**Background**

Machine shops and press lines load heavy workpieces by crane or by hand, which is slow and injures people. They need a floor-mounted six-axis industrial robot arm for handling and machine loading. We expect to sell 300 a year, in the middle of the market: cost matters, but less than uptime.

**Goals**

- Carry 80 kg, its centre of mass up to 150 mm ahead of the tool face and 100 mm off the tool axis.
- Reach 2,200 mm from the base axis to the wrist centre.
- Serve machines all the way round, with no dead sector.
- Swing at least 200° at the shoulder, 220° at the elbow, ±300° in forearm roll, ±95° in wrist tilt and ±300° at the tool.
- Move at 110°/s or more at base and shoulder, 90°/s at the elbow, and 160, 140 and 165°/s at the three wrist axes.
- Repeat a position within ±0.1 mm.
- Bring two 6 bar air lines and four user signals to the elbow.
- Allow a damaged wrist to be exchanged on site within a shift.

**Constraints**

- Mass up to 850 kg.
- Existing floor plates have eight M20 threads, at (±279, ±221) and (±221, ±279) mm from the centre.
- Existing grippers need a 40 H7 centring bore, twelve M6 threads on a 116 mm circle and a 6 H7 dowel hole 49 mm from the centre.
- Supply: three-phase 380 V, 6 kW. The control cabinet stands apart.
- Protection IP54, against dust and coolant splash.
- The base axis needs mechanical stops that hold a full-speed overrun with the full load.
- The maker is a machine builder with its own machining, fabrication, painting and assembly. It grinds round and flat work but not gear teeth. Regular suppliers cover castings, forgings, mouldings, heat treatment, sheet work, electrical parts and catalogue drives.

The designer's answer:

## What the load asks of each axis

The load weighs 785 N. Its centre lies 200 + 150 = 350 mm ahead of the tilt axis and 100 mm to the side, so 364 mm away. That makes 286 N·m, and the hand adds about 23.

At full stretch the load hangs 2.29 m from the shoulder axis: 1,800 N·m. My mass estimates for the arm add about 2,900.

| Axis | Needed at rest, N·m | Motor × ratio × efficiency, N·m | Reducer, N·m | Speed at 3,000 rpm |
|---|---|---|---|---|
| J1 base | none, only acceleration | 48 × 138 × 0.8 = 5,300 | 3,100 | 130°/s |
| J2 shoulder | about 4,700 | 48 × 141 × 0.8 = 5,400 | 4,900 | 128°/s |
| J3 elbow | about 1,800 | 15 × 171 × 0.8 = 2,050 | 2,000 | 105°/s |
| J4 roll | about 310 | 5 × 100 × 0.8 = 400 | 490 | 179°/s |
| J5 tilt | about 310 | 5 × 115 × 0.75 = 430 | 412 | 157°/s |
| J6 tool | 79 | 5 × 97 × 0.72 = 350 | 340 | 186°/s |

I rate J5 no higher than 340 N·m and J6 than 330. J2 is the tightest, with 4% in hand. Every kilogram far out on the arm counts.

## Links that pass one another

The links measure 280 mm from base to shoulder axis, 890 to the elbow, then 215 across and 1,010 along the forearm. Stretched out, that is 280 + 890 + √(215² + 1,010²) = 2,203 mm. The lower arm stands beside the shoulder, and the forearm returns to the midplane, so the links pass one another.

| Choice | Taken | Alternative | Why it loses |
|---|---|---|---|
| Elbow drive | motor on the elbow axis | parallel link from the shoulder | a parallelogram locks within 180°; we need 220° |
| Links | ductile iron, 13 mm wall in the lower arm | aluminium | at 70/170 of the iron's modulus, even a solid bar in the same outline is about a quarter less stiff at the waist, and leaves no way for cables |
| Wrist motors | behind the elbow | on the wrist | two 8 kg motors 1 m further out add about 160 N·m to J2, and their cables must cross J4 |
| J1 motor | 120 mm beside the axis | on the axis | it blocks the way for cables |
| J1 stop | swinging lever | fixed post | a 30 mm pin against a 30 mm post at 258 mm radius loses 13° |

At J2's peak torque of 12,250 N·m, the lower arm's 166 × 104 mm waist sees about 50 MPa. Stiffness sets its size.

## Three drives through one forearm

Three equal motors stand 90 mm from the forearm axis. Their gear pairs, 22:68, 37:53 and 42:48, each add up to 90 teeth, so at module 2 they share that distance. The first pair turns the forearm through a hollow reducer. The others turn a 30 mm tube shaft for tilt and a 15 mm shaft inside it for the tool. Mitre gears turn both drives at the wrist; three spur gears along the hand's cheek and one more mitre pair bring the second to the tool reducer.

J4 needs a bearing of its own. A hollow reducer of this size carries about 1,760 N·m on built-in bearings, and I estimate 2,800 during a full start of J2. A crossed roller bearing of 120 × 180 × 25 mm bears 100 kN × 149/2 mm = 7,450 N·m static. Its rings vary in width, so each is nipped through a shim ground to fit. On the other axes the reducer's own bearings carry the joint, helped on J5 by a ball bearing in the opposite cheek.

Tooth flanks stay as hobbed and hardened, with 0.2 mm backlash a mesh. On J1 that is 0.2/96/34.6 × 2,203 = 0.13 mm at full reach.

## Stopping a full turn

A pin under the turntable pushes a lever, which swings 16° before its buffer meets a post. The pin thus gets just past the half turn each way. A full-speed overrun holds about 3.2 kJ. The buffer gives way until a steel anvil meets the post at 20°; then the 30 × 50 mm lever bends at about 7.3 kN·m. Bending through 22° (0.38 rad) takes 2.8 kJ, and the arm's spring about 0.4. The lever is then scrap and must be renewed.

J2 and J3 have polyurethane buffers 2° beyond their ranges, for overruns at teaching speed only.

## Cables on the base axis

Cables and air hoses rise through a fixed tube in the hollow J1 reducer, into a riser on the turntable. Half a turn spreads over about 0.71 m, or 250°/m, so I use torsion cable no thicker than 8 mm. The trunk then loops to the lower arm, climbs inside it and loops to the elbow. Clamps hold both ends of each loop. No cable crosses the wrist.

## Pieces at 300 a year

| Family | Material | Process | What it asks of the shape |
|---|---|---|---|
| Base, turntable, lower arm, elbow, forearm, wrist body, tilting housing | ductile iron | sand cast, machined, painted | draft, rounded corners, openings for the cores |
| Eleven spur gears and pinions | 16MnCr5 | turned, hobbed, case-hardened, bores ground | relief grooves behind blind keyways |
| Two splined stub shafts | 16MnCr5 | the same, seats ground | run-out for the hob |
| Two long shafts | hardened shaft steel | sawn from ground stock | one diameter, rings in grooves |
| Cross shafts, trunnion, couplings, idler pin | 42CrMo4 | turned | steps that locate bearings and gears |
| Stop block, lever, pin | 42CrMo4 | milled; pin turned and hardened | thick sections, blended roots |
| Tool flange, J4 bearing housing, cable tube, neck sleeve, spacers | C45 | turned | round forms |
| Gear cover; J5 cover and J4 shroud | aluminium 6061-T6 | milled; turned | flat or round |
| Connector plate, hatch; cable brackets | S235; S355 | laser cut; brackets bent once | flat blanks |
| Buffers | polyurethane | milled from plate | plain blocks |
| Gaskets | NBR | cut from sheet | flat outlines |
| Cable riser and its foot; service bracket | S235 | sawn tube on a laser-cut foot, welded; sawn tube, milled | stock sections |
| J4 shims; tube bushes; zero marks | spring steel; acetal; aluminium 5052 | laser cut and ground; turned; laser cut | plain rings and plates |

A casting pattern pays at this volume; a mould for small buffers doesn't. Motors, reducers, mitre gears, bearings, seals and sockets are bought.

## Building it, and taking the wrist off

The base takes the cable tube and J1 reducer, then the turntable. J2's reducer, the lower arm and the elbow follow. Wrist and forearm are built up on benches and joined to the elbow. The harness goes in from above, before the connector plate and the grease.

The wrist comes off as a sealed unit: eight M8 screws at its collar, one dowel, and two splined shafts that pull out of their couplings. Reamed holes across each joint take a pin gauge for resetting the zeros.

## Check against the brief

Three changes named below aren't in the model yet: it still has the 7.5 kW motor on J2 and the tight cable loop there, and it lacks the sealed hoods over the sockets' backs and the battery board.

| Target | Verdict |
|---|---|
| 80 kg at the stated offset | J1 and J3 to J6 hold it by calculation; J2 isn't shown to, for its 4% rests on estimated masses: the links have to be weighed and the sum redone before release |
| Reach 2,200 mm | met, 2,203 |
| No dead sector | met, ±180° |
| Swings | met: 230°, 255°, ±360°, ±110°, ±360° |
| Speeds | not met yet at the shoulder. All axes stay within the motors' 3,000 rpm, even with all wrist axes moving (J6's motor: about 2,720); but raising the full load at full stretch at 110°/s takes 4,700 × 1.92/0.8 = 11 kW from J2's 7.5 kW motor. Before release, J2 needs a larger motor, for 42 N·m at 2,585 rpm, unless the present one's short-time rating at that speed covers the lift; its frame, its room on the turntable, its drive and its cables have to be worked out. The elbow at 90°/s takes 1,800 × 1.57/0.8 = 3.5 kW, for which a 3 kW motor would be 15% short; J3 has one of 3.8 kW, only 8% above an estimated load, so its speed stays open until that weighing; it is wound for more speed at the same torque and so no heavier, for weight at the elbow would eat into J2's 4% |
| ±0.1 mm | not shown; J1's mesh alone can take 0.13 mm of the 0.2 mm band when approached from both sides. The play of the reducers and the other meshes comes on top: one arc minute in J1's reducer would be 0.64 mm. So programs have to approach positions from one side, and the repeatability has to be measured that way before release |
| Air and signals at the elbow | met, two 8 mm hoses and four signals |
| Wrist exchange in a shift | to be tested |
| Mass 850 kg | met, about 735 |
| Floor plate and grippers | sizes met: eight 22 mm holes at the plate's M20 threads; 40 mm bore, twelve M6 on 116 mm, 6 mm dowel hole at 49 mm. The H7 fits must be on the flange's drawing |
| 380 V, 6 kW | voltage met; motors total 23.3 kW, and J2's lift alone takes 11 kW, so 6 kW isn't shown to be enough: the average over real cycles, and an energy store on the drives' DC link for the peaks, have to be worked out |
| IP54 | not met yet; gear rooms and motors are sealed, to be tested, but base and lower arm are open, drained cable ways. The backs of the base's sockets and the battery board lie in there, so before release they need sealed hoods with split cable glands, for the harness arrives with its contacts fitted; room for them beside the harness and round the battery hatch has to be worked out |
| J1 stops | to be tested, at the price of a lever |
| Middle-market cost | not costed; needs suppliers' quotes before release |
| Uptime | not shown; the life of reducers, bearings and twisting cables has to be calculated |

Other weak spots:

- A full-speed hit on J2 or J3 means a new reducer and a crack test of the castings. Whether the brakes stop both axes short of it must be worked out.
- The wrist axes have no mechanical stops. How far J5 runs on under its brake, and what the hand could then strike, is still to be found.
- The turntable's leg may see up to 160 MPa at peak torque, an estimate to be tested; the iron's grade has to be chosen for fatigue at that stress.
- At the forward end of J2, the cable loop bends to about 46 mm radius, where such cables usually want 50. The loop must be lengthened or its clamp moved.

design.py (build123d, millimetres) builds the pieces and their assembly, and ends with product, the parts list, where each made piece names the folder of its shop programs. Its other words: bodies: what moves as one, the first standing still; joins: how the copies of a body hold; joints: a tree, each at 0 in the pose drawn; flexible: thin and springy; stops: copies that meet at the end of a range; couples: gears, screws, belts and cables; followers: pushed along until they touch; order: each copy with the way it comes from, and how far; show: about six seconds of the product at work; stands: false if it is held, hung or bolted down; mounted: what a wall, door or bench holds; pushed: stays until it is moved on; carries: the load of its use; yearly: how many are made in a year; spec: the ratings, loads, sizes and flows of such a product; drives: what moves each axis; tools: tool points with their payload; harnesses: wires and cables with their ends, holds and runs, cut to length. Part 1 of 4:

FILE: design.py
"""Six-axis industrial robot, 80 kg payload, 2200 mm radius."""
import math
from functools import cache
from typing import NamedTuple

from build123d import *


# ---------------------------------------------------------------- links and pose
SHOULDER_OFFSET, SHOULDER_HEIGHT = 280, 655
LOWER_ARM, ELBOW_OFFSET, FOREARM, FLANGE_FACE = 890, 215, 1010, 200
LEAN, RISE, BEND = 30, 32, 87  # lower arm back from upright, forearm up from level, flange down from the forearm

HERE = Pos(0, 0, 0)
OVER = Rot(180, 0, 0)
ALONG_X, AGAINST_X = Rot(0, 90, 0), Rot(0, -90, 0)
ALONG_Y, AGAINST_Y = Rot(-90, 0, 0), Rot(90, 0, 0)
SHOULDER = Pos(-SHOULDER_OFFSET, 0, SHOULDER_HEIGHT)
ARM = SHOULDER * Rot(0, LEAN, 0)  # z along the lower arm
ARM_TOP = Pos(0, 0, LOWER_ARM)
ELBOW = ARM * ARM_TOP * Rot(0, RISE - LEAN, 0)
GEARBOX = Pos(0, 0, ELBOW_OFFSET) * AGAINST_X  # in the elbow: z along the forearm, x up
FORE = ELBOW * GEARBOX
WRIST = FORE * Pos(0, 0, FOREARM)
HAND = WRIST * Rot(0, -BEND, 0)  # z toward the flange

PITCH = {3: 0.5, 4: 0.7, 5: 0.8, 6: 1, 8: 1.25, 10: 1.5, 12: 1.75, 14: 1.5, 16: 2, 20: 2.5}  # M14 x 1.5 is the grease plugs' thread
CLEAR = {3: 3.4, 4: 4.5, 5: 5.5, 6: 6.6, 8: 9, 10: 11, 12: 13.5, 16: 17.5}
DRAFT, BLEND = 1.5, 6
LEAD_IN, LEAD_SLOPE = 0.5, 0.4  # shafts enter lip seals on a 22 degree taper, as DIN 3760 asks
EDGE_BREAK = 0.4  # on the machined edges that a hand or a cable meets
PLAY, PILOT_PLAY, EASY_PILOT = 0.04, 0.03, 0.12  # come off the diameter of journals, of the pilots of motors and reducers (H7/h6), and of those of J1 and the wrist's collar
PRESS, SHAFT_PRESS, CUP_PRESS = 0.02, 0.01, 0.03  # interference of ball bearings in bores (N7) and on shafts (k5), and of drawn needle cups
CORD, SEAL_CHAMFER, SEAL_GROOVE = 2, 2.7, (2.7, 1.5)  # O-rings are squeezed 19% in a chamfer and 25% in a groove (width, depth)


def up(z):
    return Pos(0, 0, z)


def under(z):
    """A face at z that looks down."""
    return up(z) * OVER


def polar(r, angle):
    return r * math.cos(math.radians(angle)), r * math.sin(math.radians(angle))


def bolt_circle(d, count, start=0):
    return tuple(polar(d / 2, start + 360 * k / count) for k in range(count))


def corners(x, y):
    return (x, y), (-x, y), (-x, -y), (x, -y)


def both_sides(half):
    """An outline that is symmetric about its first axis."""
    return [*half, *((p[0], -p[1], *p[2:]) for p in reversed(half))]


def from_below(points):
    return tuple((x, -y) for x, y in points)


class Holes(NamedTuple):
    """Like holes in one face, whose z points out of the metal. With a thread length, d is the thread's size."""
    face: Location
    points: tuple
    d: float
    depth: float
    thread: float = 0
    seat: tuple = (0, 0)  # counterbore: diameter, depth
    reamed: bool = False

    def places(self, frame=HERE, lift=0):
        return [frame * self.face * Pos(x, y, lift - self.seat[1]) for x, y in self.points]


CENTRE = ((0, 0),)
BRACKET_PITCH, MARK_PITCH = ((0, 10), (0, -10)), ((10, 0), (-10, 0))


def tapped(face, points, d, length):
    return Holes(face, points, d, length + math.ceil(3 * PITCH[d]), length)


def hoist_tap(face):
    """For a DIN 580 M10 eye bolt (230 kg), by which a link is craned onto its pilot."""
    return tapped(face, CENTRE, 10, 19)


PLUG_RING, PLUG_SEAT = (14.2, 18, 1.5), (21, 4.5)  # DIN 908 M14 x 1.5 plugs seal on DIN 7603 A rings


def grease_port(face, points, depth):
    return Holes(face, points, 14, depth, 17, PLUG_SEAT)


def side_points(face, *points):
    """Places (x, z) of a stop face, seen along the joint's axis."""
    return [(p.X, p.Z) for x, z in points for p in [(face * Pos(x, 0, z)).position]]


# ---------------------------------------------------------------- ranges and buffers
class Buffer(NamedTuple):
    """A block of polyurethane, 95 Shore A, on a sunk screw."""
    length: float
    width: float
    thick: float

    @property
    def holes(self):
        return Holes(up(self.thick), CENTRE, BUFFER_SLEEVE[1] - 0.2, self.thick, seat=(12, self.thick - BUFFER_SLEEVE[2]))


J1_BUFFER, J2_BUFFER, J3_BUFFER = Buffer(30, 28, 28), Buffer(28, 25, 25), Buffer(22, 30, 18)
BUFFER_SLEEVE = 6.2, 8, 6  # the screws clamp through these
LEAN_RANGE, FOLD_RANGE = (-160, 70), (-85, 170)  # lower arm back from upright; forearm up from square to the lower arm
# The buffers of J2 and J3 catch an overrun at teaching speed (250 mm/s at the flange: under 0.1 kJ with the arm's weight).
# From full speed the controller's limits and the brakes stop these axes; a full-speed hit means a new reducer and a crack test of the castings.
OVERRUN = 2  # the buffers of J2 and J3 are met so far past the controller's limits
LEAN_STOPS, FOLD_STOPS = ((low - OVERRUN, high + OVERRUN) for low, high in (LEAN_RANGE, FOLD_RANGE))


# ---------------------------------------------------------------- servo motors
class Motor(NamedTuple):
    name: str
    frame: float
    length: float
    notch: float
    flange: float
    cap: float
    cap_length: float
    pilot: float
    circle: float
    screw: int
    shaft: float
    shaft_length: float
    key: tuple  # DIN 6885: width, height, depth in the shaft, length
    end_screw: int
    power: tuple  # socket: distance from the flange face, diameter, reach from the axis
    signal: tuple
    grams: int


MAIN_MOTOR = Motor("AC servo motor 176 frame 380 V 7.5 kW 48 N m with 24 V brake, thermal protector and absolute encoder",
                   176, 295, 35, 18, 88, 52, 114.3, 200, 12, 35, 79, (10, 8, 5, 40), 8, (160, 46, 136), (322, 24, 56), 36000)
ELBOW_MOTOR = Motor("AC servo motor 130 frame 380 V 3.8 kW 15 N m with 24 V brake, thermal protector and absolute encoder",
                    130, 265, 26, 14, 72, 62, 110, 145, 8, 22, 55, (6, 6, 3.5, 25), 6, (106, 38, 104), (178, 30, 90), 15000)
WRIST_MOTOR = Motor("AC servo motor 110 frame 380 V 1.5 kW 5 N m with 24 V brake, thermal protector and absolute encoder",
                    110, 208, 18, 12, 68, 46, 95, 130, 8, 19, 55, (6, 6, 3.5, 22), 6, (106, 40, 104), (178, 32, 82), 8000)
SHAFT_SHOULDER, MOTOR_PILOT = 8, 7


def motor_holes(m, face, depth, thread):
    return Holes(face, bolt_circle(m.circle, 4, 45), m.screw, depth, thread)


# ---------------------------------------------------------------- cycloidal reducers
class Reducer(NamedTuple):
    """Along z from the case flange's rear face; the carrier's output face looks toward +z."""
    name: str
    ratio: float
    body: float
    rear: float
    front: float
    flange: float
    thick: float
    carrier: float
    head: float
    face: float
    hollow: float
    case_screw: int
    case_points: tuple
    out_screw: int
    out_points: tuple
    grams: tuple  # case, carrier, input
    play: float = PILOT_PLAY


TURNTABLE_BOLTS = tuple(polar(165, a) for a in (5, 17, 65, 77, 89, 101, 125, 137, 183, 195, 207, 219, 303, 322, 341, 353))
J1 = Reducer("hollow cycloidal reducer size 320C 35.6:1 3100 N m with main bearings and seal", 35.6, 376, -20, 66, 448, 34, 320, 364, 108, 138,
             12, bolt_circle(402, 16, 11.25), 16, TURNTABLE_BOLTS, (33000, 41000, 6000), EASY_PILOT)
J2 = Reducer("cycloidal reducer size 500N 141:1 4900 N m with main bearings, seal and input gear", 141, 274, -70, 45, 316, 25, 236, 240, 57, 38,
             12, bolt_circle(296, 16, 11.25), 16, bolt_circle(190, 12, 15), (20000, 33000, 1100))
J3 = Reducer("cycloidal reducer size 200N 171:1 2000 N m with main bearings, seal and input gear", 171, 200, -50, 30, 240, 20, 168, 170, 40, 28,
             10, bolt_circle(220, 12, 15), 12, bolt_circle(124, 12, 15), (9000, 14000, 450))
J4 = Reducer("hollow cycloidal reducer, gear set size 50C 32.5:1 490 N m without main bearings", 32.5, 170, -14, 28, 212, 22, 136, 120, 48, 66,
             8, bolt_circle(198, 12, 15), 8, bolt_circle(100, 12), (4800, 4100, 1200))
J5 = Reducer("cycloidal reducer size 42N 81:1 412 N m with main bearings, seal and input shaft", 81, 132, -12, 36, 160, 14, 114, 118, 44, 50,
             6, bolt_circle(147, 12, 15), 8, bolt_circle(96, 8, 22.5), (2200, 3400, 500))
J6 = Reducer("cycloidal reducer size 35N 141:1 340 N m with main bearings, seal and input shaft", 141, 112, -6, 35, 156, 35, 96, 128, 47, 30,
             8, tuple(polar(68, a) for a in (-24, 0, 24, 156, 180, 204)), 8, bolt_circle(72, 8), (2700, 2500, 200))

J1_SEAT, J2_SEAT, J3_SEAT, J4_SEAT, J5_SEAT, J6_SEAT = 252, 53, 118, 226, 76, 130  # where each case flange lies along its axis
J2_AXIS, J3_AXIS = SHOULDER * ALONG_Y, ELBOW * ALONG_Y

# The forearm turns in a crossed roller bearing RB12025 (C 67 kN, C0 100 kN on a pitch circle of 149: 7.4 kN m of static tilting moment).
# With the payload it sees 1.3 kN m at rest, 2.8 at a full start of J2 and 4.0 at the drives' peak torque.
# Its rings are up to 0.1 under their width, so the reducer nips each on a shim, which is ground to the measured room plus 0.01 to 0.03.
J4_BEARING, J4_SEAL, J4_BEARING_LAND = (J4.head, 180, 25), (130, 160, 12), 164
J4_BEARING_AT, SPIGOT_FACE = J4_SEAT + J4.front + 1, J4_SEAT + J4.face
J4_SHIM, J4_SHIM_PLAY, J4_SHIM_AT = 0.5, 0.8, J4_BEARING_AT + J4_BEARING[2]  # the play clears the seats' corners
J4_INNER_SHIM = J4_BEARING[0] + J4_SHIM_PLAY, J4_SEAL[0] - 2 * LEAD_IN, J4_SHIM
J4_OUTER_SHIM = J4_BEARING_LAND, J4_BEARING[1] - J4_SHIM_PLAY, J4_SHIM
J4_SHOULDER, J4_SEAL_AT = J4_SHIM_AT + J4_SHIM - PRESS, J4_SHIM_AT + J4_SEAL[2]


# ---------------------------------------------------------------- gearing
BACKLASH = 0.1  # the flanks stay as hobbed and hardened, for the shop has no gear grinder


class Gear(NamedTuple):
    module: float
    teeth: int
    z0: float
    z1: float
    backlash: float = BACKLASH

    @property
    def tip(self):
        return round(self.module * (self.teeth + 2), 1)

    @property
    def hub_bore(self):
        """Over the teeth of a hub that slides on it as a spline."""
        return round(self.module * (self.teeth - 1), 1)

    def centres(self, mate):
        return self.module * (self.teeth + mate.teeth) / 2


J1_PINION, J1_GEAR = Gear(2, 24, 102, 123), Gear(2, 96, 0, 18)
J4_PINION, J4_GEAR = Gear(2, 22, 72, 88), Gear(2, 68, -5, 9)
J5_PINION, J5_GEAR = Gear(2, 37, 47, 62), Gear(2, 53, 0, 14)
J6_PINION, J6_GEAR = Gear(2, 42, 32, 46), Gear(2, 48, 10, 22)
UPPER_GEAR, IDLER_GEAR, LOWER_GEAR = (Gear(1.5, teeth, 4, 16) for teeth in (40, 28, 24))
J1_CENTRES, WRIST_CENTRES, IDLER_AT = J1_GEAR.centres(J1_PINION), J4_GEAR.centres(J4_PINION), UPPER_GEAR.centres(IDLER_GEAR)
LOWER_CROSS = IDLER_AT + IDLER_GEAR.centres(LOWER_GEAR)
J1_MOTOR_ANGLE, J4_MOTOR_ANGLE, J5_MOTOR_ANGLE, J6_MOTOR_ANGLE = 262.5, 45, -45, -135

# ---------------------------------------------------------------- base
FOOT, FOOT_CORNER, FOOT_ROUND, PAD_START, PAD_TOP = 300, 52, 16, 142, 35
WEB, WEB_UNDER, WEB_TOP = 257, 2, 25
CONE_LOW, CONE_CORNER, CONE_HIGH, CONE_TOP, CONE_WALL = 247, 168, 222, 236, 16  # a rounded square below, round above
BOX_END, BOX_TOP, BOX_NECK, BOX_HALF, BOX_WALL = 472, 218, 86, 126, 12
DECK_UNDER, DECK_TOP, TUBE_SEAT, TUBE = 206, 224, 228, 80
STOP_SEAT, STOP_FRONT, STOP_BACK, STOP_HALF, STOP_HIGH, STOP_SILL = 221, 326, 404, 81, 85, 31
STOP_PIVOT, STOP_RADIUS, STOP_SWING = 386, 258, 16
BOX_OPENING, PLATE_THICK, GASKET_THICK, GASKET_FITTED = (196, 172, 12), 6, 1, 0.8
REAR_FACE = Pos(BOX_END, 0, (BOX_TOP + WEB_UNDER) / 2) * ALONG_X * Rot(0, 0, 90)


def on_pads(*points):
    return tuple(p for x, y in points for p in corners(x, y))


FLOOR_HOLES = (Holes(up(PAD_TOP), on_pads((279, 221), (221, 279)), 22, PAD_TOP),  # M20 floor bolts
               Holes(up(PAD_TOP), on_pads((261, 261)), 20, PAD_TOP, PAD_TOP),  # the folded robot is lifted here, by fork pockets or DIN 580 M20 eye bolts (1200 kg each)
               Holes(up(PAD_TOP), on_pads((231, 231)), 12, PAD_TOP, reamed=True))
BASE_RING_TAPS = tapped(up(J1_SEAT), J1.case_points, 12, 24)
TUBE_TAPS = Holes(up(TUBE_SEAT), bolt_circle(106, 4, 45), 6, 16, 13)
STOP_TAPS = tapped(up(STOP_SEAT), ((350, 22), (350, -22)), 12, 22)
STOP_DOWEL, DOWEL_PRESS, DOWEL_PLAY = (20, 40), 0.02, 0.08  # ISO 8734, m6 in H7 in the base; they only take shear, and the block slips over them
BASE_DOWELS = Holes(up(STOP_SEAT), ((372, 56), (372, -56)), STOP_DOWEL[0], STOP_DOWEL[1] / 2, reamed=True)
PLATE_TAPS = tapped(REAR_FACE, (*corners(113, 99), (0, 99), (0, -99)), 6, 14)
BASE_PORT = grease_port(Pos(-224, 0, 230) * AGAINST_X, CENTRE, 52)
# Two bosses inside face the rear opening
BASE_BRACKET_TAPS = tapped(REAR_FACE * Pos(-56, 0, -240), BRACKET_PITCH, 6, 12)
BASE_EARTH_TAP, EARTH_PAD = tapped(REAR_FACE * Pos(-80, -62, -47), CENTRE, 6, 10), 20

# ---------------------------------------------------------------- turntable
TABLE_RADIUS, TABLE_SKIRT, TABLE_RIM, TABLE_TOP, TABLE_ROUND = 225, 287, 321, 403, 30
TABLE_SEAT = J1_SEAT + J1.face
SKIRT_ROOM, GEAR_ROOM, GEAR_ROOF, TUBE_SEAL = 214, 103, 386, (80, 100, 10)
APRON_HALF, APRON_TOP, STOP_BOSS, LEG_BLEND = 88, 355, 314, 10
LEG_EDGE, TABLE_BLEND = 4, 12
HAUNCH_KNEE, HAUNCH_TOP, HAUNCH_ROUND = 425, 560, 12
GUSSET_PLAN, GUSSET_LEAN = ((-275, -82), (-260, -82), (-210, 40), (-275, 40)), 11
APRON_RIM = TABLE_RADIUS - 0.5
APRON_EDGE = (-SHOULDER_OFFSET, APRON_HALF), polar(APRON_RIM, 123)
DRUM, DRUM_RIM, DRUM_FLOOR, J2_MOTOR_FACE = 170, 21, -80, -103
DRUM_ROOM = -58
PEDESTAL, PEDESTAL_PLATE, J1_MOTOR_FACE = 61, 20, 486
BRACKET_BOSS, MARK_SEAT = 407, 171
J1_MOTOR_AT = Pos(*polar(J1_CENTRES, J1_MOTOR_ANGLE))
TABLE_HOLES = Holes(up(TABLE_TOP), TURNTABLE_BOLTS, 17.5, TABLE_TOP - TABLE_SEAT)
J1_MOTOR_TAPS = motor_holes(MAIN_MOTOR, J1_MOTOR_AT * up(J1_MOTOR_FACE), PEDESTAL_PLATE, PEDESTAL_PLATE)
J2_MOTOR_TAPS = motor_holes(MAIN_MOTOR, J2_AXIS * under(J2_MOTOR_FACE), 28, 22)
J2_CASE_TAPS = tapped(J2_AXIS * up(J2_SEAT), J2.case_points, 12, 24)
J2_PORTS = grease_port(J2_AXIS * under(DRUM_FLOOR), ((0, 114), (0, -114)), 24)
PEDESTAL_PORT = grease_port(J1_MOTOR_AT * Pos(0, -PEDESTAL - 1, 421) * AGAINST_Y, CENTRE, 30)
TABLE_PORT_ANGLE, TABLE_PORT_AT, TABLE_PORT_BOSS = 228, 174, (22, 406)
TABLE_PORT = Holes(Pos(*polar(TABLE_PORT_AT, TABLE_PORT_ANGLE), TABLE_PORT_BOSS[1]), CENTRE, 14, TABLE_PORT_BOSS[1] - GEAR_ROOF, 15)
STOP_PIN_D, STOP_PIN_IN, STOP_PIN_OUT, STOP_PIN_AT = 30, 85, 52, Pos(-STOP_RADIUS, 0) * under(STOP_BOSS)
STOP_PIN_VENT = Holes(STOP_PIN_AT * under(-STOP_PIN_IN - 11), CENTRE, 10, 11)  # a drift drives the pin out through it
TABLE_BRACKET_TAPS = tapped(Rot(0, 0, 27) * Pos(80, 0, BRACKET_BOSS), BRACKET_PITCH, 6, 12)
RISER_TAPS, RISER_EAR = tapped(up(BRACKET_BOSS), tuple(polar(58, a) for a in (-10, 90, 190)), 6, 12), 22
TABLE_HOIST = hoist_tap(J2_AXIS * Rot(0, 0, -58) * Pos(DRUM, 0, -15) * ALONG_X)
TABLE_MARK_TAPS = tapped(SHOULDER * Pos(-MARK_SEAT, 39, 0) * AGAINST_X, MARK_PITCH, 3, 6)

# ---------------------------------------------------------------- lower arm
ARM_ROWS = ((0, 130, 98, 200), (100, 130, 98, 201), (200, 121, 101, 207), (330, 101, 115, 222), (460, 87, 132, 238),
            (600, 83, 146, 250), (740, 89, 153, 255), (LOWER_ARM, 94, 154, 255))  # along, half width, near and far face
ARM_WALL, ARM_EDGE, ARM_PARTING = 13, 16, 184
ARM_WINDOW, ARM_WINDOW_AT = 112, 432
HUB_NEAR, HUB_FAR, HUB_WELL, HUB_FLOOR = J2_SEAT + 2, 206, 113, 140
HEAD_RADIUS, HEAD_NEAR, HEAD_FAR, HEAD_WELL, HEAD_FLOOR = 130, 151, 260, 76, 182
LEDGE_IN, LEDGE_OUT, LEDGE_FACE, LEDGE_ANGLE = 146, 168, 116, 49
HUB_HOLES = Holes(ALONG_Y * up(HUB_FLOOR), J2.out_points, 17.5, HUB_FLOOR - J2_SEAT - J2.face)
HEAD_HOLES = Holes(ARM_TOP * ALONG_Y * up(HEAD_FLOOR), J3.out_points, 13.5, HEAD_FLOOR - J3_SEAT - J3.face)
HEAD_SINKS = Holes(ARM_TOP * ALONG_Y * under(J3_SEAT + J3.face), J3.out_points[::3], 17.5, 7)  # for holding screws while both seats are cut
HUB_BRACKET_AT, HEAD_BRACKET_AT = 122, 86
HUB_BRACKET_TAPS = tapped(ALONG_Y * Rot(0, 0, -90) * Pos(-HUB_BRACKET_AT, 0, HUB_FAR), BRACKET_PITCH, 6, 12)
HEAD_BRACKET_TAPS = tapped(ARM_TOP * ALONG_Y * Rot(0, 0, 90) * Pos(-HEAD_BRACKET_AT, 0, HEAD_FAR), BRACKET_PITCH, 6, 12)
ARM_EARTH_TAP = tapped(ALONG_Y * Rot(0, 0, -70) * Pos(-HUB_BRACKET_AT, 0, HUB_FAR), CENTRE, 6, 10)
ARM_HOIST = hoist_tap(ARM_TOP * Pos(0, 212, 108))
ARM_MARK_TAPS = tapped(Pos(-MARK_SEAT, 70, 0) * AGAINST_X, MARK_PITCH, 3, 6)
# Stop faces: z points out of the metal, x away from the joint's axis
LUG_IN, LUG_OUT, LUG_FACE = 183, 214, 70
HUB_SWEEP = 2 * LUG_IN - 6  # the turntable leaves this free for the hub and its zero mark
LUG_MIDDLE = Pos(0, LUG_FACE + J2_BUFFER.width / 2, (LUG_IN + LUG_OUT) / 2)
LUG_ENDS = Pos(-32, 0) * LUG_MIDDLE * Rot(0, -30, 0) * AGAINST_X, Rot(0, 10, 0) * LUG_MIDDLE * ALONG_X * Rot(0, 0, 180)
LEDGE_MIDDLE = Pos(0, LEDGE_FACE + J3_BUFFER.width / 2, -(LEDGE_IN + LEDGE_OUT) / 2)
LEDGE_ENDS = Rot(0, LEDGE_ANGLE / 2, 0) * LEDGE_MIDDLE * AGAINST_X * Rot(0, 0, 180), Rot(0, -LEDGE_ANGLE / 2, 0) * LEDGE_MIDDLE * ALONG_X
# The lug meets two ears on the shoulder's far side, the ledge a horn on the elbow's
EAR_FACES = [SHOULDER * Rot(0, lean, 0) * end * under(J2_BUFFER.thick) for lean, end in zip(LEAN_STOPS, LUG_ENDS)]
HORN_FACES = [Rot(0, -fold, 0) * end * under(J3_BUFFER.thick) for fold, end in zip(FOLD_STOPS, LEDGE_ENDS)]
EAR_SIDE, EAR_ROOTS, EAR_FAR = ((-40, 0), (20, 0), (20, -35), (-40, -75)), (30, 0), 94
ARM_BUFFER_TAPS = [tapped(face, CENTRE, 6, 13) for face in (LUG_ENDS[0], *(ARM_TOP * end for end in LEDGE_ENDS))]
EAR_BUFFER_TAP = tapped(EAR_FACES[1], CENTRE, 6, 13)

# ---------------------------------------------------------------- elbow housing
BOSS_RADIUS, BOSS_NEAR, BOSS_FAR, BOSS_DOME, WEB_FAR, J3_MOTOR_FACE = 138, 42, 149, 20, 113, -5
GEARBOX_REAR, GEARBOX_FRONT, GEARBOX_HALF, GEARBOX_PAD, J4_PAD = 110, 218, 128, 148, 109
GEARBOX_SECTION = both_sides([(146, 82, 8), (109, GEARBOX_HALF, 8), (-104, GEARBOX_HALF, 8), (-130, 100)])
GEARBOX_ROOM, BOSS_ROOM = (129, 202), 46
RIB_NEAR, RIB_FAR, RIB_THICK, RIB_KNEE, RIB_SLOPE = -100, 146, 40, (-160, -22, 300), 37
WRIST_MOTOR_AT = [Pos(*polar(WRIST_CENTRES, a), GEARBOX_REAR) for a in (J4_MOTOR_ANGLE, J5_MOTOR_ANGLE, J6_MOTOR_ANGLE)]
SERVICE_AT = Pos(-165, 0, ELBOW_OFFSET + GEARBOX_PAD)
J3_MOTOR_TAPS = motor_holes(ELBOW_MOTOR, ALONG_Y * under(J3_MOTOR_FACE), 23, 19)
J3_CASE_TAPS = tapped(ALONG_Y * up(J3_SEAT), J3.case_points, 10, 23)
J4_CASE_TAPS = tapped(GEARBOX * up(J4_SEAT), J4.case_points, 8, 15)
WRIST_MOTOR_TAPS = [motor_holes(WRIST_MOTOR, GEARBOX * at * OVER, 19, 15.5) for at in WRIST_MOTOR_AT]
J3_PORTS = grease_port(ALONG_Y * under(BOSS_DOME), ((0, -83), (0, 83)), 36)
GEARBOX_PORT = grease_port(Pos(-168, -GEARBOX_HALF, ELBOW_OFFSET + 46) * AGAINST_Y, CENTRE, 28)
GEARBOX_DRAIN = grease_port(Pos(-148, GEARBOX_HALF, ELBOW_OFFSET - 46) * ALONG_Y, CENTRE, 28)
SERVICE_TAPS = tapped(SERVICE_AT, corners(25, 66), 6, 12)
ELBOW_HOIST = hoist_tap(SERVICE_AT * Pos(20, 36))  # under the service bracket
ELBOW_BRACKET_TAPS = tapped(Pos(-140, GEARBOX_HALF + 3, ELBOW_OFFSET + 80) * ALONG_Y * Rot(0, 0, -62), BRACKET_PITCH, 6, 12)

# ---------------------------------------------------------------- forearm and wrist
ROOT_FACE, ROOT_END, ROOT_RADIUS, SHROUD_RADIUS = 298, 345, 90, 112
TUBE_ROOT, TUBE_TIP, TUBE_WALL = 61, 47, 9  # radii
FOREARM_BOSSES, BOSS_TOP, BOSS_BLEND = (502, 664), 70, 3
COLLAR_RADIUS, COLLAR_BACK, COLLAR_FRONT, COLLAR_ROUND, WRIST_SEAT, WRIST_PILOT = 71, -160, -123, 3, -142, 130
TIP_FLANGE = 10  # lies inside the collar
TIP_FACE = FOREARM + WRIST_SEAT
TIP_BACK = TIP_FACE - TIP_FLANGE
NECK, WRIST_HUB, WRIST_DISC, WRIST_NEAR, WRIST_FAR = 45, 50, 77, -52, 50
NECK_ROOM, NECK_LAND, MITRE_ROOM, HUB_ROOM = 31, (68, -45), 38, 37
CHEEK_RADIUS, CHEEK_END, CHEEK_IN, CHEEK_OUT, CHEEK_FLOOR, COVER_THICK = 57, 127, -55, -106, -84, 9
CHEEK_TAPER, CHEEK_TIP = 92, 40
RING_RADIUS, RING_NEAR, RING_FAR = 90, 55, 89.5
NOSE_RADIUS, NOSE_BACK, NOSE_ROOM, NOSE_ROOF = 78, 86, 30, 68
FLANGE_D, FLANGE_BORE, FLANGE_CIRCLE = 134, 40, 116
FLANGE_BACK = J6_SEAT + J6.face
FLANGE_SPIGOT, FLANGE_FLOOR = FLANGE_BACK - 3, FLANGE_FACE - 14
NECK_BEARING, TILT_BEARING, TAIL_BEARING = (30, 72, 19), (65, 85, 10), (30, 37, 12)  # 6306, 6813, HK3012
CROSS_BEARING, IDLER_BEARING, NEEDLE_BEARING = (15, 32, 9), (12, 28, 8), (15, 21, 12)  # 6002, 6001, HK1512
TILT_SEAL, TILT_SEAT = (70, 85, 8), 67  # the J5 reducer locates the axis: the 6813 is pressed on the trunnion and floats in the cheek
SHAFT_BEARING, CORE_BEARING = (30, 47, 9), (15, 28, 7)  # 6906, 6902
ROOT_SEAT, CORE_SEAT, SLEEVE_BACK, SLEEVE_SEAT = SPIGOT_FACE + 14, -210, -135, -126
SHAFT_SEAL, CORE_SEAL, END_CAP = (30, 55, 7), (15, 21, 4), (32, 5)
LARGE_SHIM, SMALL_SHIM, NECK_WASHER = (30.1, 42, 1), (15.1, 21, 2), (56, 71.9, 1)  # DIN 988; the shims set each mitre gear's mesh
CROSS_SEAT, CROSS_END = 32, 80  # the two cross shaft bearings lie between these
LARGE_MITRE_BACK, SMALL_MITRE_BACK = 56, 30  # mounting distances
ROOT_TAPS = tapped(under(SPIGOT_FACE), J4.out_points, 8, 20)
TIP_HOLES = Holes(under(TIP_BACK), bolt_circle(114, 8, 22.5), 9, TIP_FLANGE)
BOSS_TAPS = Holes(Pos(BOSS_TOP, 0, 0) * ALONG_X, tuple((-s, 0) for s in FOREARM_BOSSES), 8, 16, 12)
COLLAR_TAPS = Holes(under(WRIST_SEAT), TIP_HOLES.points, 8, 15, 12)
COLLAR_DOWEL = 6, 16  # ISO 2338; it clocks the wrist
TIP_DOWEL, WRIST_DOWEL = (Holes(h.face, ((57, 0),), COLLAR_DOWEL[0], depth, reamed=True) for h, depth in ((TIP_HOLES, TIP_FLANGE), (COLLAR_TAPS, 8)))
DISC_TAPS = tapped(ALONG_Y * up(J5_SEAT + J5.thick - J5.face), J5.out_points, 8, 15)
TRUNNION_TAPS = tapped(AGAINST_Y * up(-WRIST_NEAR), bolt_circle(53, 6), 5, 11)
RING_TAPS = tapped(ALONG_Y * up(J5_SEAT), J5.case_points, 6, 14.5)
COVER_POINTS = tuple(p for x, z in ((21.5, -43), (41, 45), (32, 114)) for p in ((x, z), (-x, z)))
COVER_TAPS = tapped(AGAINST_Y * up(-CHEEK_OUT), COVER_POINTS, 5, 13)
IDLER_TAP = Holes(AGAINST_Y * up(-CHEEK_FLOOR), ((0, IDLER_AT),), 6, 22, 19)
NOSE_HOLES = Holes(under(NOSE_BACK), J6.case_points, 9, J6_SEAT - NOSE_BACK, seat=(15, 24))
WRIST_PORT = grease_port(Pos(WRIST_HUB + 1, 0, 0) * ALONG_X, CENTRE, 20)
# J6 is greased at the cheek or the nose, and vented and drained through its reducer at the flange
CHEEK_PORT = Holes(Pos(-CHEEK_RADIUS, -91, 14) * AGAINST_X, CENTRE, 14, 22, 22, PLUG_SEAT)
GREASE_WAY = Holes(AGAINST_Y * up(-CHEEK_FLOOR), ((0, 114),), 9, -CHEEK_FLOOR - NOSE_ROOM + 1)
NOSE_PORT = grease_port(Pos(0, NOSE_RADIUS, 112) * ALONG_Y, CENTRE, NOSE_RADIUS - NOSE_ROOM + 1)
FLANGE_PORT = Holes(up(FLANGE_FLOOR), CENTRE, 14, FLANGE_FLOOR - FLANGE_SPIGOT, FLANGE_FLOOR - FLANGE_SPIGOT)

# ---------------------------------------------------------------- mastering
GAUGE_PIN, GAUGE_PITCH = 6, 62


def gauge_holes(axis, angle, z, *sides, pitches=1):
    """A reamed hole (frame, radius of the skin, depth) in the link on each side of a joint. Two of one gauge's three sliding pins enter both only at the axis's zero."""
    return [Holes(frame * axis * Rot(0, 0, angle) * Pos(radius, 0, z + k * pitches * GAUGE_PITCH) * ALONG_X, CENTRE, GAUGE_PIN, depth, reamed=True)
            for k, (frame, radius, depth) in enumerate(sides)]


BASE_GAUGE, TABLE_GAUGE = gauge_holes(HERE, 90, 240, (HERE, CONE_HIGH, 8), (HERE, TABLE_RADIUS - 2, 10))
DRUM_GAUGE, ARM_GAUGE = gauge_holes(ALONG_Y, -40, 14, (SHOULDER, DRUM, 8), (HERE, DRUM, 11))
ELBOW_GAUGE, HEAD_GAUGE = gauge_holes(ALONG_Y, 0, 96, (HERE, BOSS_RADIUS, 8), (ARM_TOP, HEAD_RADIUS, 8))
GEARBOX_GAUGE, ROOT_GAUGE = gauge_holes(HERE, 90, 206, (GEARBOX, GEARBOX_HALF, 8), (HERE, ROOT_RADIUS - 2.4, 8), pitches=2)
HUB_GAUGE, RING_GAUGE = gauge_holes(ALONG_Y, 180, 3, (HERE, WRIST_HUB, 7), (HERE, RING_RADIUS, 8))
NOSE_GAUGE, FLANGE_GAUGE = gauge_holes(HERE, 115, 123, (HERE, NOSE_RADIUS, 8), (HERE, FLANGE_D / 2, 8))


# ================================================================ sketches and features
def outline(points, plane=Plane.XY):
    """A closed sketch through corners (x, y) or (x, y, radius)."""
    area = sum(a[0] * b[1] - a[1] * b[0] for a, b in zip(points, [*points[1:], points[0]]))
    with BuildSketch(plane) as s:
        Polygon(*[p[:2] for p in (points if area > 0 else points[::-1])], align=None)
        for x, y, r in (p for p in points if len(p) == 3):
            fillet(s.vertices().sort_by_distance((x, y, 0))[0], r)
    return s.sketch


def discs(d, points=CENTRE):
    with BuildSketch() as s:
        with Locations(*points):
            Circle(d / 2)
    return s.sketch


def oblong(x, y, r=0):
    return outline([(*p, r) if r else p for p in corners(x / 2, y / 2)])


def slot(length, width):
    with BuildSketch() as s:
        SlotOverall(length, width)
    return s.sketch


def pad(sketch, z0, z1, at=HERE, taper=0, mode=Mode.ADD):
    extrude(at * up(z0) * sketch, z1 - z0, taper=taper, mode=mode)


def pocket(sketch, z0, z1, at=HERE):
    pad(sketch, z0, z1, at, mode=Mode.SUBTRACT)


def spin(profile, at=HERE, mode=Mode.ADD, arc=360):
    """Revolves corners (radius, z) about the z axis of at."""
    revolve(at * outline(profile, Plane.XZ), Axis(at), arc, mode=mode)


def recess(steps, at):
    """A stepped bore below the face at: (diameter, depth, chamfer at its mouth) for each step."""
    profile, top = [(0, 0)], 0
    for d, depth, c in steps:
        profile += [(d / 2 + c, -top), (d / 2, -top - c)] if c else [(d / 2, -top)]
        profile.append((d / 2, -depth))
        top = depth
    spin([*profile, (0, -top)], at, Mode.SUBTRACT)


def taper_mouth(at, d, length, angle):
    """A long lead-in to a bore below the face at."""
    spin([(0, 0), (d / 2 + length * math.tan(math.radians(angle)), 0), (d / 2, -length), (0, -length)], at, Mode.SUBTRACT)


def drill(*patterns):
    down = (Align.CENTER, Align.CENTER, Align.MAX)
    for h in patterns:
        with Locations(*[h.face * Pos(x, y) for x, y in h.points]):
            for d, depth in (h.seat, (h.d, h.thread), (round(h.d - PITCH[h.d], 1) if h.thread else h.d, h.depth)):
                if depth:
                    Cylinder(d / 2, depth, align=down, mode=Mode.SUBTRACT)


def drill_pointed(h):
    """Counterdrills holes; the drill's cone stays."""
    for at in h.places():
        spin([(0, 0), (h.d / 2, 0), (h.d / 2, -h.depth), (0, -h.depth - 0.3 * h.d)], at, Mode.SUBTRACT)


class Bore(NamedTuple):
    steps: tuple
    face: Location


# Machined bores: diameter, depth and mouth chamfer of each step
BASE_BORE = Bore(((J1.body, 22, SEAL_CHAMFER),), up(J1_SEAT))
TUBE_BORE = Bore(((TUBE, TUBE_SEAT - DECK_UNDER, SEAL_CHAMFER),), up(TUBE_SEAT))
TABLE_BORE = Bore(((J1.head, 8, 1),), under(TABLE_SEAT - 8))
TABLE_SEAL_BORE = Bore(((TUBE_SEAL[1], TUBE_SEAL[2], 1), (TUBE + 4, BRACKET_BOSS - GEAR_ROOF, 0)), under(GEAR_ROOF))
STOP_PIN_BORE = Bore(((STOP_PIN_D, STOP_PIN_IN, LEAD_IN),), STOP_PIN_AT)
J1_MOTOR_BORE = Bore(((MAIN_MOTOR.pilot, MOTOR_PILOT + 1, SEAL_CHAMFER),), J1_MOTOR_TAPS.face)
J2_MOTOR_BORE = Bore(((MAIN_MOTOR.pilot, DRUM_ROOM - J2_MOTOR_FACE, SEAL_CHAMFER),), J2_MOTOR_TAPS.face)
DRUM_BORE = Bore(((J2.body, 30, SEAL_CHAMFER),), J2_CASE_TAPS.face)
HUB_BORE = Bore(((J2.flange + 4, 46, 1), (J2.head, J2_SEAT + J2.face - HUB_NEAR, 1)), ALONG_Y * under(HUB_NEAR))
HEAD_BORE = Bore(((J3.head, J3_SEAT + J3.face - HEAD_NEAR, 1),), ARM_TOP * ALONG_Y * under(HEAD_NEAR))
BOSS_BORE = Bore(((J3.flange + 4, BOSS_FAR - J3_SEAT, 1), (J3.body, BOSS_FAR - J3_SEAT + 30, SEAL_CHAMFER)), ALONG_Y * up(BOSS_FAR))
J3_MOTOR_BORE = Bore(((ELBOW_MOTOR.pilot, BOSS_ROOM - J3_MOTOR_FACE, SEAL_CHAMFER),), J3_MOTOR_TAPS.face)
GEARBOX_BORE = Bore(((J4.body, J4_SEAT - GEARBOX_ROOM[1], SEAL_CHAMFER),), J4_CASE_TAPS.face)
WRIST_MOTOR_BORES = [Bore(((WRIST_MOTOR.pilot, GEARBOX_ROOM[0] - GEARBOX_REAR, SEAL_CHAMFER),), h.face) for h in WRIST_MOTOR_TAPS]
ROOT_BORE = Bore(((SHAFT_SEAL[1], SHAFT_SEAL[2] + 1, LEAD_IN), (SHAFT_BEARING[1], ROOT_SEAT + SHAFT_BEARING[2] - SPIGOT_FACE, LEAD_IN)), ROOT_TAPS.face)
# The sleeve's O-ring, 72.8 across, passes the neck's mouth and circlip groove untouched, and is squeezed by a polished taper (ISO 3601-2).
NECK_MOUTH, NECK_LEAD = 75, (2.5, 20)  # the taper's length and degrees
NECK_BORE = Bore(((WRIST_PILOT, WRIST_SEAT - COLLAR_BACK, 1), (NECK_MOUTH, SLEEVE_BACK - COLLAR_BACK, LEAD_IN),
                  (NECK_BEARING[1], -COLLAR_BACK - LARGE_MITRE_BACK, 0), (NECK_LAND[0], NECK_LAND[1] - COLLAR_BACK + 2, 0)), under(COLLAR_BACK))
FRONT_FACE, FRONT_MOUTH, FRONT_BOSS, FRONT_CLIP = 54, 48, 28, CROSS_SEAT + CROSS_BEARING[2]  # the J6 shaft's locating bearing
FRONT_BORE = Bore(((35, FRONT_FACE - FRONT_MOUTH, 0), (CROSS_BEARING[1], FRONT_FACE - CROSS_SEAT, LEAD_IN), (29, FRONT_FACE - FRONT_BOSS, 0)), up(FRONT_FACE))
DISC_BORE = Bore(((J5.head, 4, LEAD_IN),), ALONG_Y * up(WRIST_FAR))
TRUNNION_BORE = Bore(((43, 18, LEAD_IN),), TRUNNION_TAPS.face)
RING_BORE = Bore(((J5.flange + 1, RING_FAR - J5_SEAT, LEAD_IN), (J5.body, RING_FAR - RING_NEAR, SEAL_CHAMFER)), ALONG_Y * up(RING_FAR))
TILT_BORE = Bore(((TILT_BEARING[1] + 1, CHEEK_FLOOR - CHEEK_OUT, LEAD_IN), (TILT_BEARING[1], CHEEK_IN - CHEEK_OUT, 0.3)), COVER_TAPS.face)
CROSS_BORE = Bore(((CROSS_BEARING[1], -CHEEK_FLOOR - CROSS_SEAT, LEAD_IN), (28, 60, 0)), Pos(0, CHEEK_FLOOR, LOWER_CROSS) * AGAINST_Y)
IDLER_BORE = Bore(((IDLER_BEARING[0], 5, LEAD_IN),), Pos(0, CHEEK_FLOOR, IDLER_AT) * AGAINST_Y)
NOSE_BORE = Bore(((J6.body, 8, SEAL_CHAMFER), (2 * NOSE_ROOM, J6_SEAT - NOSE_ROOF - 4, 0), (2 * NOSE_ROOM - 10, J6_SEAT - NOSE_ROOF, 0)), up(J6_SEAT))
CLIP_GROOVE, ROOT_GROOVE, NECK_GROOVE = (33.7, 1.3), (49.5, 1.85), (78, 2.65)  # DIN 472, bores 32, 47 and 75
TILT_RING, TILT_GROOVE, TILT_FLOAT = (80, 86.8, 2), 2.2, 0.8  # snap ring SB 85 (inside, groove, thickness), its groove's width, and the 6813's room to float
TILT_RING_AT = TILT_SEAT + TILT_BEARING[2] + TILT_FLOAT
TILT_LEAD = 2, 14  # the lip seal goes in from the ring's side, clear of that groove, on a taper of this length and these degrees


class Groove(NamedTuple):
    bore: float
    face: Location


def seal_groove(g):
    r, (width, depth) = g.bore / 2, SEAL_GROOVE
    spin([(r, 0), (r, -depth), (r + width, -depth), (r + width, 0)], g.face, Mode.SUBTRACT)


# O-ring grooves under the reducers' output faces; J1's lies off centre to take in the pinion
J1_GROOVE = Groove(266, Pos(*polar(25.5, J1_MOTOR_ANGLE)) * under(TABLE_SEAT))
J2_GROOVE = Groove(150, ALONG_Y * under(J2_SEAT + J2.face))
J3_GROOVE = Groove(96, ARM_TOP * ALONG_Y * under(J3_SEAT + J3.face))
J5_GROOVE, J6_GROOVE = Groove(108, DISC_TAPS.face), Groove(90, under(FLANGE_BACK))


# ================================================================ castings
# Edges that stay as cast are dressed round in fettling, before the paint.
def foot_pad():
    root = CONE_LOW - 4
    side = [(root, PAD_START - FOOT + root), (FOOT, PAD_START, FOOT_ROUND), (FOOT, FOOT - FOOT_CORNER, FOOT_ROUND)]
    return [*side, *((y, x, *r) for x, y, *r in reversed(side)), (190, 190)]


def box_plan(inset, end):
    return both_sides([(150, BOX_NECK - inset), (385 + inset / 2, BOX_NECK - inset, 40), (420 + inset / 2, BOX_HALF - inset, 30), (end, BOX_HALF - inset)])


def cone_section(z, half, corner):
    return up(z) * oblong(2 * half, 2 * half, corner)


def pad_top():
    edge, start = FOOT - 1, PAD_START + 30
    return [(edge, start), (edge, edge - FOOT_CORNER, FOOT_ROUND), (edge - FOOT_CORNER, edge, FOOT_ROUND), (start, edge), (start, WEB), (WEB, start)]


@cache
def base_body(end=BOX_END):
    with BuildPart() as box:
        pad(outline(box_plan(0, BOX_END + 20)), WEB_UNDER, BOX_TOP, taper=1)
        fillet(box.faces().sort_by(Axis.Z)[-1].edges(), 6)
        split(bisect_by=Plane.YZ.offset(end), keep=Keep.BOTTOM)
    with BuildPart() as p:
        pad(oblong(2 * WEB, 2 * WEB, 30), WEB_UNDER, WEB_TOP, taper=DRAFT)
        loft([cone_section(WEB_TOP, CONE_LOW, CONE_CORNER), cone_section(CONE_TOP, CONE_HIGH, CONE_HIGH - 2),
              cone_section(J1_SEAT, CONE_HIGH - 1, CONE_HIGH - 3)], ruled=True)
        add(box.part)
        fillet([e for e in p.edges(Select.NEW) if e.center().Z > PAD_TOP], 14)
        fillet([e for e in p.edges() if abs(e.center().Z - WEB_TOP) < 0.01 and max(abs(e.center().X), abs(e.center().Y)) < CONE_LOW + 0.1], 8)
        for quarter in range(4):
            turn = Rot(0, 0, 90 * quarter)
            pad(outline(foot_pad()), 0, PAD_TOP - 5, turn, DRAFT)
            pad(outline(pad_top()), PAD_TOP - 5, PAD_TOP, turn, DRAFT)
        pad(oblong(STOP_BACK - STOP_FRONT + 2, 2 * BOX_NECK - 9, 4), BOX_TOP - 8, STOP_SEAT, Pos((STOP_FRONT + STOP_BACK) / 2, 0), DRAFT)
    return p.part

@cache
def base_room(pad_stock=0):
    with BuildPart() as box:
        pad(outline(box_plan(BOX_WALL + 2, BOX_END - 22)), -1, BOX_TOP - BOX_WALL)
        fillet(box.faces().sort_by(Axis.Z)[-1].edges(), BLEND)
    with BuildPart() as p:
        loft([cone_section(-1, CONE_LOW - CONE_WALL + 3, CONE_CORNER - 20), cone_section(DECK_UNDER, CONE_HIGH - CONE_WALL + 3, CONE_HIGH - CONE_WALL - 6)])
        fillet(p.faces().sort_by(Axis.Z)[-1].edges(), 20)
        add(box.part)
        pad(oblong(*BOX_OPENING), -24, 1, REAR_FACE)
        pocket(oblong(66, 2 * BOX_HALF), STOP_SEAT - 33, BOX_TOP, Pos((STOP_FRONT + STOP_BACK) / 2, 0))
        pocket(oblong(44, 76, 8), -22, 0, BASE_BRACKET_TAPS.face * Pos(-8, 0))
        pocket(oblong(50, 28, 12), -50, -3, BASE_EARTH_TAP.face * Pos(-11, 0))
        pocket(discs(EARTH_PAD), -3, pad_stock, BASE_EARTH_TAP.face)
    return p.part


BASE_SUMP = [(0, TUBE_SEAT), (66, TUBE_SEAT), (70, DECK_TOP), (180, DECK_TOP, 4), (181, J1_SEAT), (0, J1_SEAT)]


def make_base():
    with BuildPart() as p:
        add(base_body())
        add(base_room(), mode=Mode.SUBTRACT)
        spin(BASE_SUMP, mode=Mode.SUBTRACT)
        recess(*BASE_BORE)
        recess(*TUBE_BORE)
        drill(*FLOOR_HOLES, BASE_RING_TAPS, TUBE_TAPS, STOP_TAPS, BASE_DOWELS, PLATE_TAPS, BASE_PORT, BASE_BRACKET_TAPS, BASE_EARTH_TAP, BASE_GAUGE)
    return p.part


def upright_side(inset):
    """The shoulder and the leg that sweeps up to it, seen along J2."""
    foot = APRON_TOP - SHOULDER_HEIGHT
    with BuildSketch() as s:
        with BuildLine():
            crown = CenterArc((0, 0), DRUM - inset, 0, 237)
            leg = TangentArc(crown @ 1, (inset, foot), tangent=crown % 1)
            Polyline(leg @ 1, (DRUM - inset, foot), crown @ 0)
        make_face()
    return s.sketch


def apron():
    """It carries the leg, and sweeps up into the table's rim."""
    rim = APRON_RIM
    with BuildPart() as p:
        spin([(rim - 1.5, TABLE_RIM), (300, TABLE_RIM), (300, APRON_TOP), (rim, APRON_TOP, 16), (rim, APRON_TOP + 18), (rim - 1.5, APRON_TOP + 18)])
        pad(outline(both_sides(APRON_EDGE)), TABLE_RIM, TABLE_TOP, mode=Mode.INTERSECT)
    return p.part


def leg():
    """A channel that is open toward the motor's side."""
    side = SHOULDER * AGAINST_Y
    with BuildPart() as p:
        pad(upright_side(0), -J2_SEAT, APRON_HALF, side)
        pocket(upright_side(DRUM_RIM), 25 - J2_SEAT, APRON_HALF, side)
        fillet([e for e in p.faces().sort_by(Axis.Y)[0].edges() if e.length > 40], LEG_EDGE)
    return p.part


def leg_haunch():
    """The channel's back thickens toward the table, where it takes J1's twist and spreads J2's moment."""
    with BuildPart() as p:
        pad(outline([(J2_SEAT, HAUNCH_TOP), (APRON_HALF, HAUNCH_KNEE, 60), (APRON_HALF, APRON_TOP), (J2_SEAT, APRON_TOP)]),
            1 - SHOULDER_OFFSET, DRUM - SHOULDER_OFFSET, Plane.YZ.location)
        pocket(discs(HUB_SWEEP), J2_SEAT, APRON_HALF, J2_AXIS)
    return p.part


def leg_gusset():
    """It ties the front wall to the table, and holds the top of the stop pin."""
    plan = outline(GUSSET_PLAN)
    with BuildPart() as p:
        loft([up(APRON_TOP) * plan, Pos(-GUSSET_LEAN, 0, STOP_PIN_VENT.face.position.Z) * plan])
        fillet(p.faces().sort_by(Axis.Z)[-1].edges().sort_by(Axis.X)[-1], LEG_EDGE)
    return p.part


def leg_foot(*walls):
    """J1's torque works hardest on the free edge of the leg's front wall, which so blends into the apron."""
    with BuildPart() as p:
        add(walls)
        pad(discs(4 * TABLE_RADIUS), TABLE_RIM, APRON_TOP)
        root = p.edges().filter_by_position(Axis.Z, APRON_TOP - 1, APRON_TOP + 1)
        fillet([e for e in root if -SHOULDER_OFFSET - 1 < e.center().X < -TABLE_RADIUS], LEG_BLEND)
        plan = outline([(-SHOULDER_OFFSET, 0), *from_below(APRON_EDGE), (-TABLE_RADIUS, J2_SEAT / 2)])
        pad(plan, TABLE_RIM, APRON_TOP + 2 * LEG_BLEND, mode=Mode.INTERSECT)
    return p.part


def stop_ears():
    with BuildPart() as p:
        for face, root in zip(EAR_FACES, EAR_ROOTS):
            foot, tip, back, heel = side_points(face, *EAR_SIDE)
            pad(outline([foot, (*tip, 3), (*back, 20), heel]), -EAR_FAR, -root, AGAINST_Y)
        pocket(discs(HUB_SWEEP), J2_SEAT, EAR_FAR, J2_AXIS)
    return p.part


@cache
def turntable_casting():
    side, ears, front, channel = SHOULDER * AGAINST_Y, stop_ears(), apron(), leg()
    haunch, gusset = leg_haunch(), leg_gusset()
    foot = leg_foot(channel, gusset)
    with BuildPart() as p:
        add(channel)
        pocket(outline([(-APRON_HALF - 1, 600), (-45, 520, 60), (-45, APRON_TOP), (-APRON_HALF - 1, APRON_TOP)]), -160, -100, Plane.YZ.location)
        add(haunch)
        for end, radius in ((0, LEG_EDGE), (-1, HAUNCH_ROUND)):  # the rear wall's two ends
            upright = [e for e in p.edges().filter_by(Axis.Z) if e.center().X > -TABLE_RADIUS and e.bounding_box().min.Z < TABLE_TOP]
            fillet(ShapeList(upright).group_by(Axis.Y)[end], radius)
        spin([(0, DRUM_FLOOR), (DRUM - DRUM_RIM + 1, DRUM_FLOOR), (DRUM - 2, DRUM_FLOOR + 26), (DRUM - 2, J2_SEAT), (0, J2_SEAT)], J2_AXIS)
        pad(oblong(188, 188, 22), -DRUM_FLOOR, -J2_MOTOR_FACE, side, 5)
        spin([(0, TABLE_SKIRT), (TABLE_RADIUS - 2, TABLE_SKIRT), (TABLE_RADIUS - 2, TABLE_RIM), (TABLE_RADIUS, TABLE_RIM),
              (TABLE_RADIUS, TABLE_TOP, TABLE_ROUND), (60, TABLE_TOP), (56, BRACKET_BOSS), (0, BRACKET_BOSS)])
        fillet(p.edges(Select.NEW), TABLE_BLEND)
        add(front)
        add(foot)
        add(gusset)
        pad(oblong(50, 76), STOP_BOSS, TABLE_RIM, Pos(25 - SHOULDER_OFFSET, 0))
        add(ears)
        pad(oblong(44, 76, 6), TABLE_TOP - BRACKET_BOSS, 0, TABLE_BRACKET_TAPS.face * Pos(8, 0))
        pad(discs(RISER_EAR, RISER_TAPS.points), TABLE_TOP, BRACKET_BOSS)
        pad(discs(TABLE_PORT_BOSS[0]), -5, 0, TABLE_PORT.face)
        spin([(0, TABLE_TOP - 10), (PEDESTAL + 6, TABLE_TOP - 10), (PEDESTAL + 6, TABLE_TOP), (PEDESTAL, TABLE_TOP, 5),
              (PEDESTAL, J1_MOTOR_FACE), (0, J1_MOTOR_FACE)], J1_MOTOR_AT)
        pad(oblong(182, 182, 16), J1_MOTOR_FACE - PEDESTAL_PLATE, J1_MOTOR_FACE, J1_MOTOR_AT)
        pad(discs(27), -8, 0, PEDESTAL_PORT.face)
        pad(oblong(38, 24, 3), -5, 0, TABLE_MARK_TAPS.face)
        # Rooms for the two reducers, the centre gear and the pinions, and the grease way
        spin([(0, TABLE_SKIRT), (SKIRT_ROOM, TABLE_SKIRT), (SKIRT_ROOM - 1, 312, 6), (194, 326, 6), (193, TABLE_SEAT - 8), (GEAR_ROOM + 1, TABLE_SEAT - 8),
              (GEAR_ROOM, GEAR_ROOF, 3), (0, GEAR_ROOF)], mode=Mode.SUBTRACT)
        pocket(discs(70), TABLE_SEAT - 8, J1_MOTOR_FACE, J1_MOTOR_AT)
        pocket(slot(110, 20), TABLE_SEAT + 8, GEAR_ROOF, Rot(0, 0, TABLE_PORT_ANGLE) * Pos(TABLE_PORT_AT - 45, 0))
        spin([(0, J2_MOTOR_FACE), (53, J2_MOTOR_FACE), (53, DRUM_ROOM), (139, DRUM_ROOM, 14), (140, J2_SEAT - 30), (0, J2_SEAT - 30)], J2_AXIS, Mode.SUBTRACT)
    return p.part


def make_turntable():
    with BuildPart() as p:
        add(turntable_casting())
        for bore in (TABLE_BORE, TABLE_SEAL_BORE, STOP_PIN_BORE, J1_MOTOR_BORE, J2_MOTOR_BORE, DRUM_BORE):
            recess(*bore)
        seal_groove(J1_GROOVE)
        drill(TABLE_HOLES, J1_MOTOR_TAPS, J2_MOTOR_TAPS, J2_CASE_TAPS, J2_PORTS, PEDESTAL_PORT, TABLE_PORT,
              STOP_PIN_VENT, TABLE_BRACKET_TAPS, TABLE_MARK_TAPS, EAR_BUFFER_TAP, RISER_TAPS, TABLE_GAUGE, DRUM_GAUGE, TABLE_HOIST)
    return p.part


def arm_section(z, half, near, far, wall=0):
    slope, half, r = math.tan(math.radians(DRAFT)), half - wall, ARM_EDGE - wall / 2
    side = [(half - slope * (ARM_PARTING - near), near + wall, r), (half, (near + far) / 2 if wall else ARM_PARTING), (half - slope * (far - ARM_PARTING), far - wall, r - 2)]
    return outline([*side, *((-p[0], *p[1:]) for p in reversed(side))], Plane.XY.offset(z))


def lug_side():
    with BuildSketch() as s:
        Circle(LUG_OUT)
        Circle(LUG_IN, mode=Mode.SUBTRACT)
        add(outline([*side_points(LUG_ENDS[0], (-25, 0), (25, 0)), *side_points(LUG_ENDS[1], (25, 0), (-25, 0))]), mode=Mode.INTERSECT)
    return s.sketch


@cache
def arm_body():
    with BuildPart() as p:
        loft([arm_section(*row) for row in ARM_ROWS])
        spin([(0, HUB_NEAR), (DRUM, HUB_NEAR), (DRUM, 108, 10), (142, 124, 20), (134, HUB_FAR, 3), (0, HUB_FAR)], ALONG_Y)
        fillet(p.edges(Select.NEW), BLEND)
        spin([(0, HEAD_NEAR), (HEAD_RADIUS, HEAD_NEAR), (HEAD_RADIUS, 166, 6), (106, 190, 20), (98, HEAD_FAR, 3), (0, HEAD_FAR)], ARM_TOP * ALONG_Y)
        fillet(p.edges(Select.NEW), BLEND)
        spin([(LEDGE_IN, LEDGE_FACE, 2), (LEDGE_OUT, LEDGE_FACE, 2), (LEDGE_OUT, 149, 5), (LEDGE_OUT + 9, 154), (LEDGE_OUT + 9, 164), (LEDGE_IN, 164)],
             ARM_TOP * ALONG_Y * Rot(0, 0, 90 - LEDGE_ANGLE / 2), arc=LEDGE_ANGLE)
        pad(lug_side(), -110, -LUG_FACE, AGAINST_Y)
        pad(oblong(38, 24, 3), -5, 0, ARM_MARK_TAPS.face)
        pad(discs(28), -10, 0, ARM_HOIST.face)
    return p.part


@cache
def arm_room():
    with BuildPart() as p:
        loft([arm_section(*row, ARM_WALL) for row in ARM_ROWS])
        pad(oblong(400, 600), 104, LOWER_ARM - 76, mode=Mode.INTERSECT)
        spin([(0, 90), (DRUM + 6, 90), (DRUM + 6, 112), (HUB_WELL + 18, 126, 14), (HUB_WELL + 18, 260), (0, 260)], ALONG_Y, Mode.SUBTRACT)
        pocket(discs(2 * HEAD_WELL + 40), 90, 260, ARM_TOP * ALONG_Y)
        pocket(discs(ARM_WINDOW + 20), 90, 160, up(ARM_WINDOW_AT) * ALONG_Y)
        pad(discs(ARM_WINDOW), 90, 170, up(ARM_WINDOW_AT) * ALONG_Y)
        pad(oblong(84, 48, 12), 90, 200, Pos(0, 168))  # cable ways from the two wells
        pad(oblong(76, 52, 12), LOWER_ARM - 120, LOWER_ARM - 55, Pos(0, 214))
    return p.part


def well(radius, floor, rim):
    return [(0, floor), (radius - 2, floor), (radius, rim), (0, rim)]


def make_lower_arm():
    with BuildPart() as p:
        add(arm_body())
        add(arm_room(), mode=Mode.SUBTRACT)
        spin(well(HUB_WELL, HUB_FLOOR, HUB_FAR), ALONG_Y, Mode.SUBTRACT)
        spin(well(HEAD_WELL, HEAD_FLOOR, HEAD_FAR), ARM_TOP * ALONG_Y, Mode.SUBTRACT)
        recess(*HUB_BORE)
        recess(*HEAD_BORE)
        seal_groove(J2_GROOVE)
        seal_groove(J3_GROOVE)
        drill_pointed(HEAD_SINKS)
        drill(HUB_HOLES, HEAD_HOLES, HUB_BRACKET_TAPS, HEAD_BRACKET_TAPS, ARM_EARTH_TAP, ARM_MARK_TAPS, *ARM_BUFFER_TAPS, ARM_GAUGE, HEAD_GAUGE, ARM_HOIST)
    return p.part


def gearbox_room():
    with BuildSketch() as s:
        Circle(J4.body / 2 + 2)
        with Locations(*[(at.position.X, at.position.Y) for at in WRIST_MOTOR_AT], polar(WRIST_CENTRES, 135)):
            Circle(WRIST_MOTOR.pilot / 2 + 2)
        fillet([v for v in s.vertices() if abs(math.hypot(v.X, v.Y) - J4.body / 2 - 2) < 0.01 and abs(v.Y) > 1], 8)
    return s.sketch
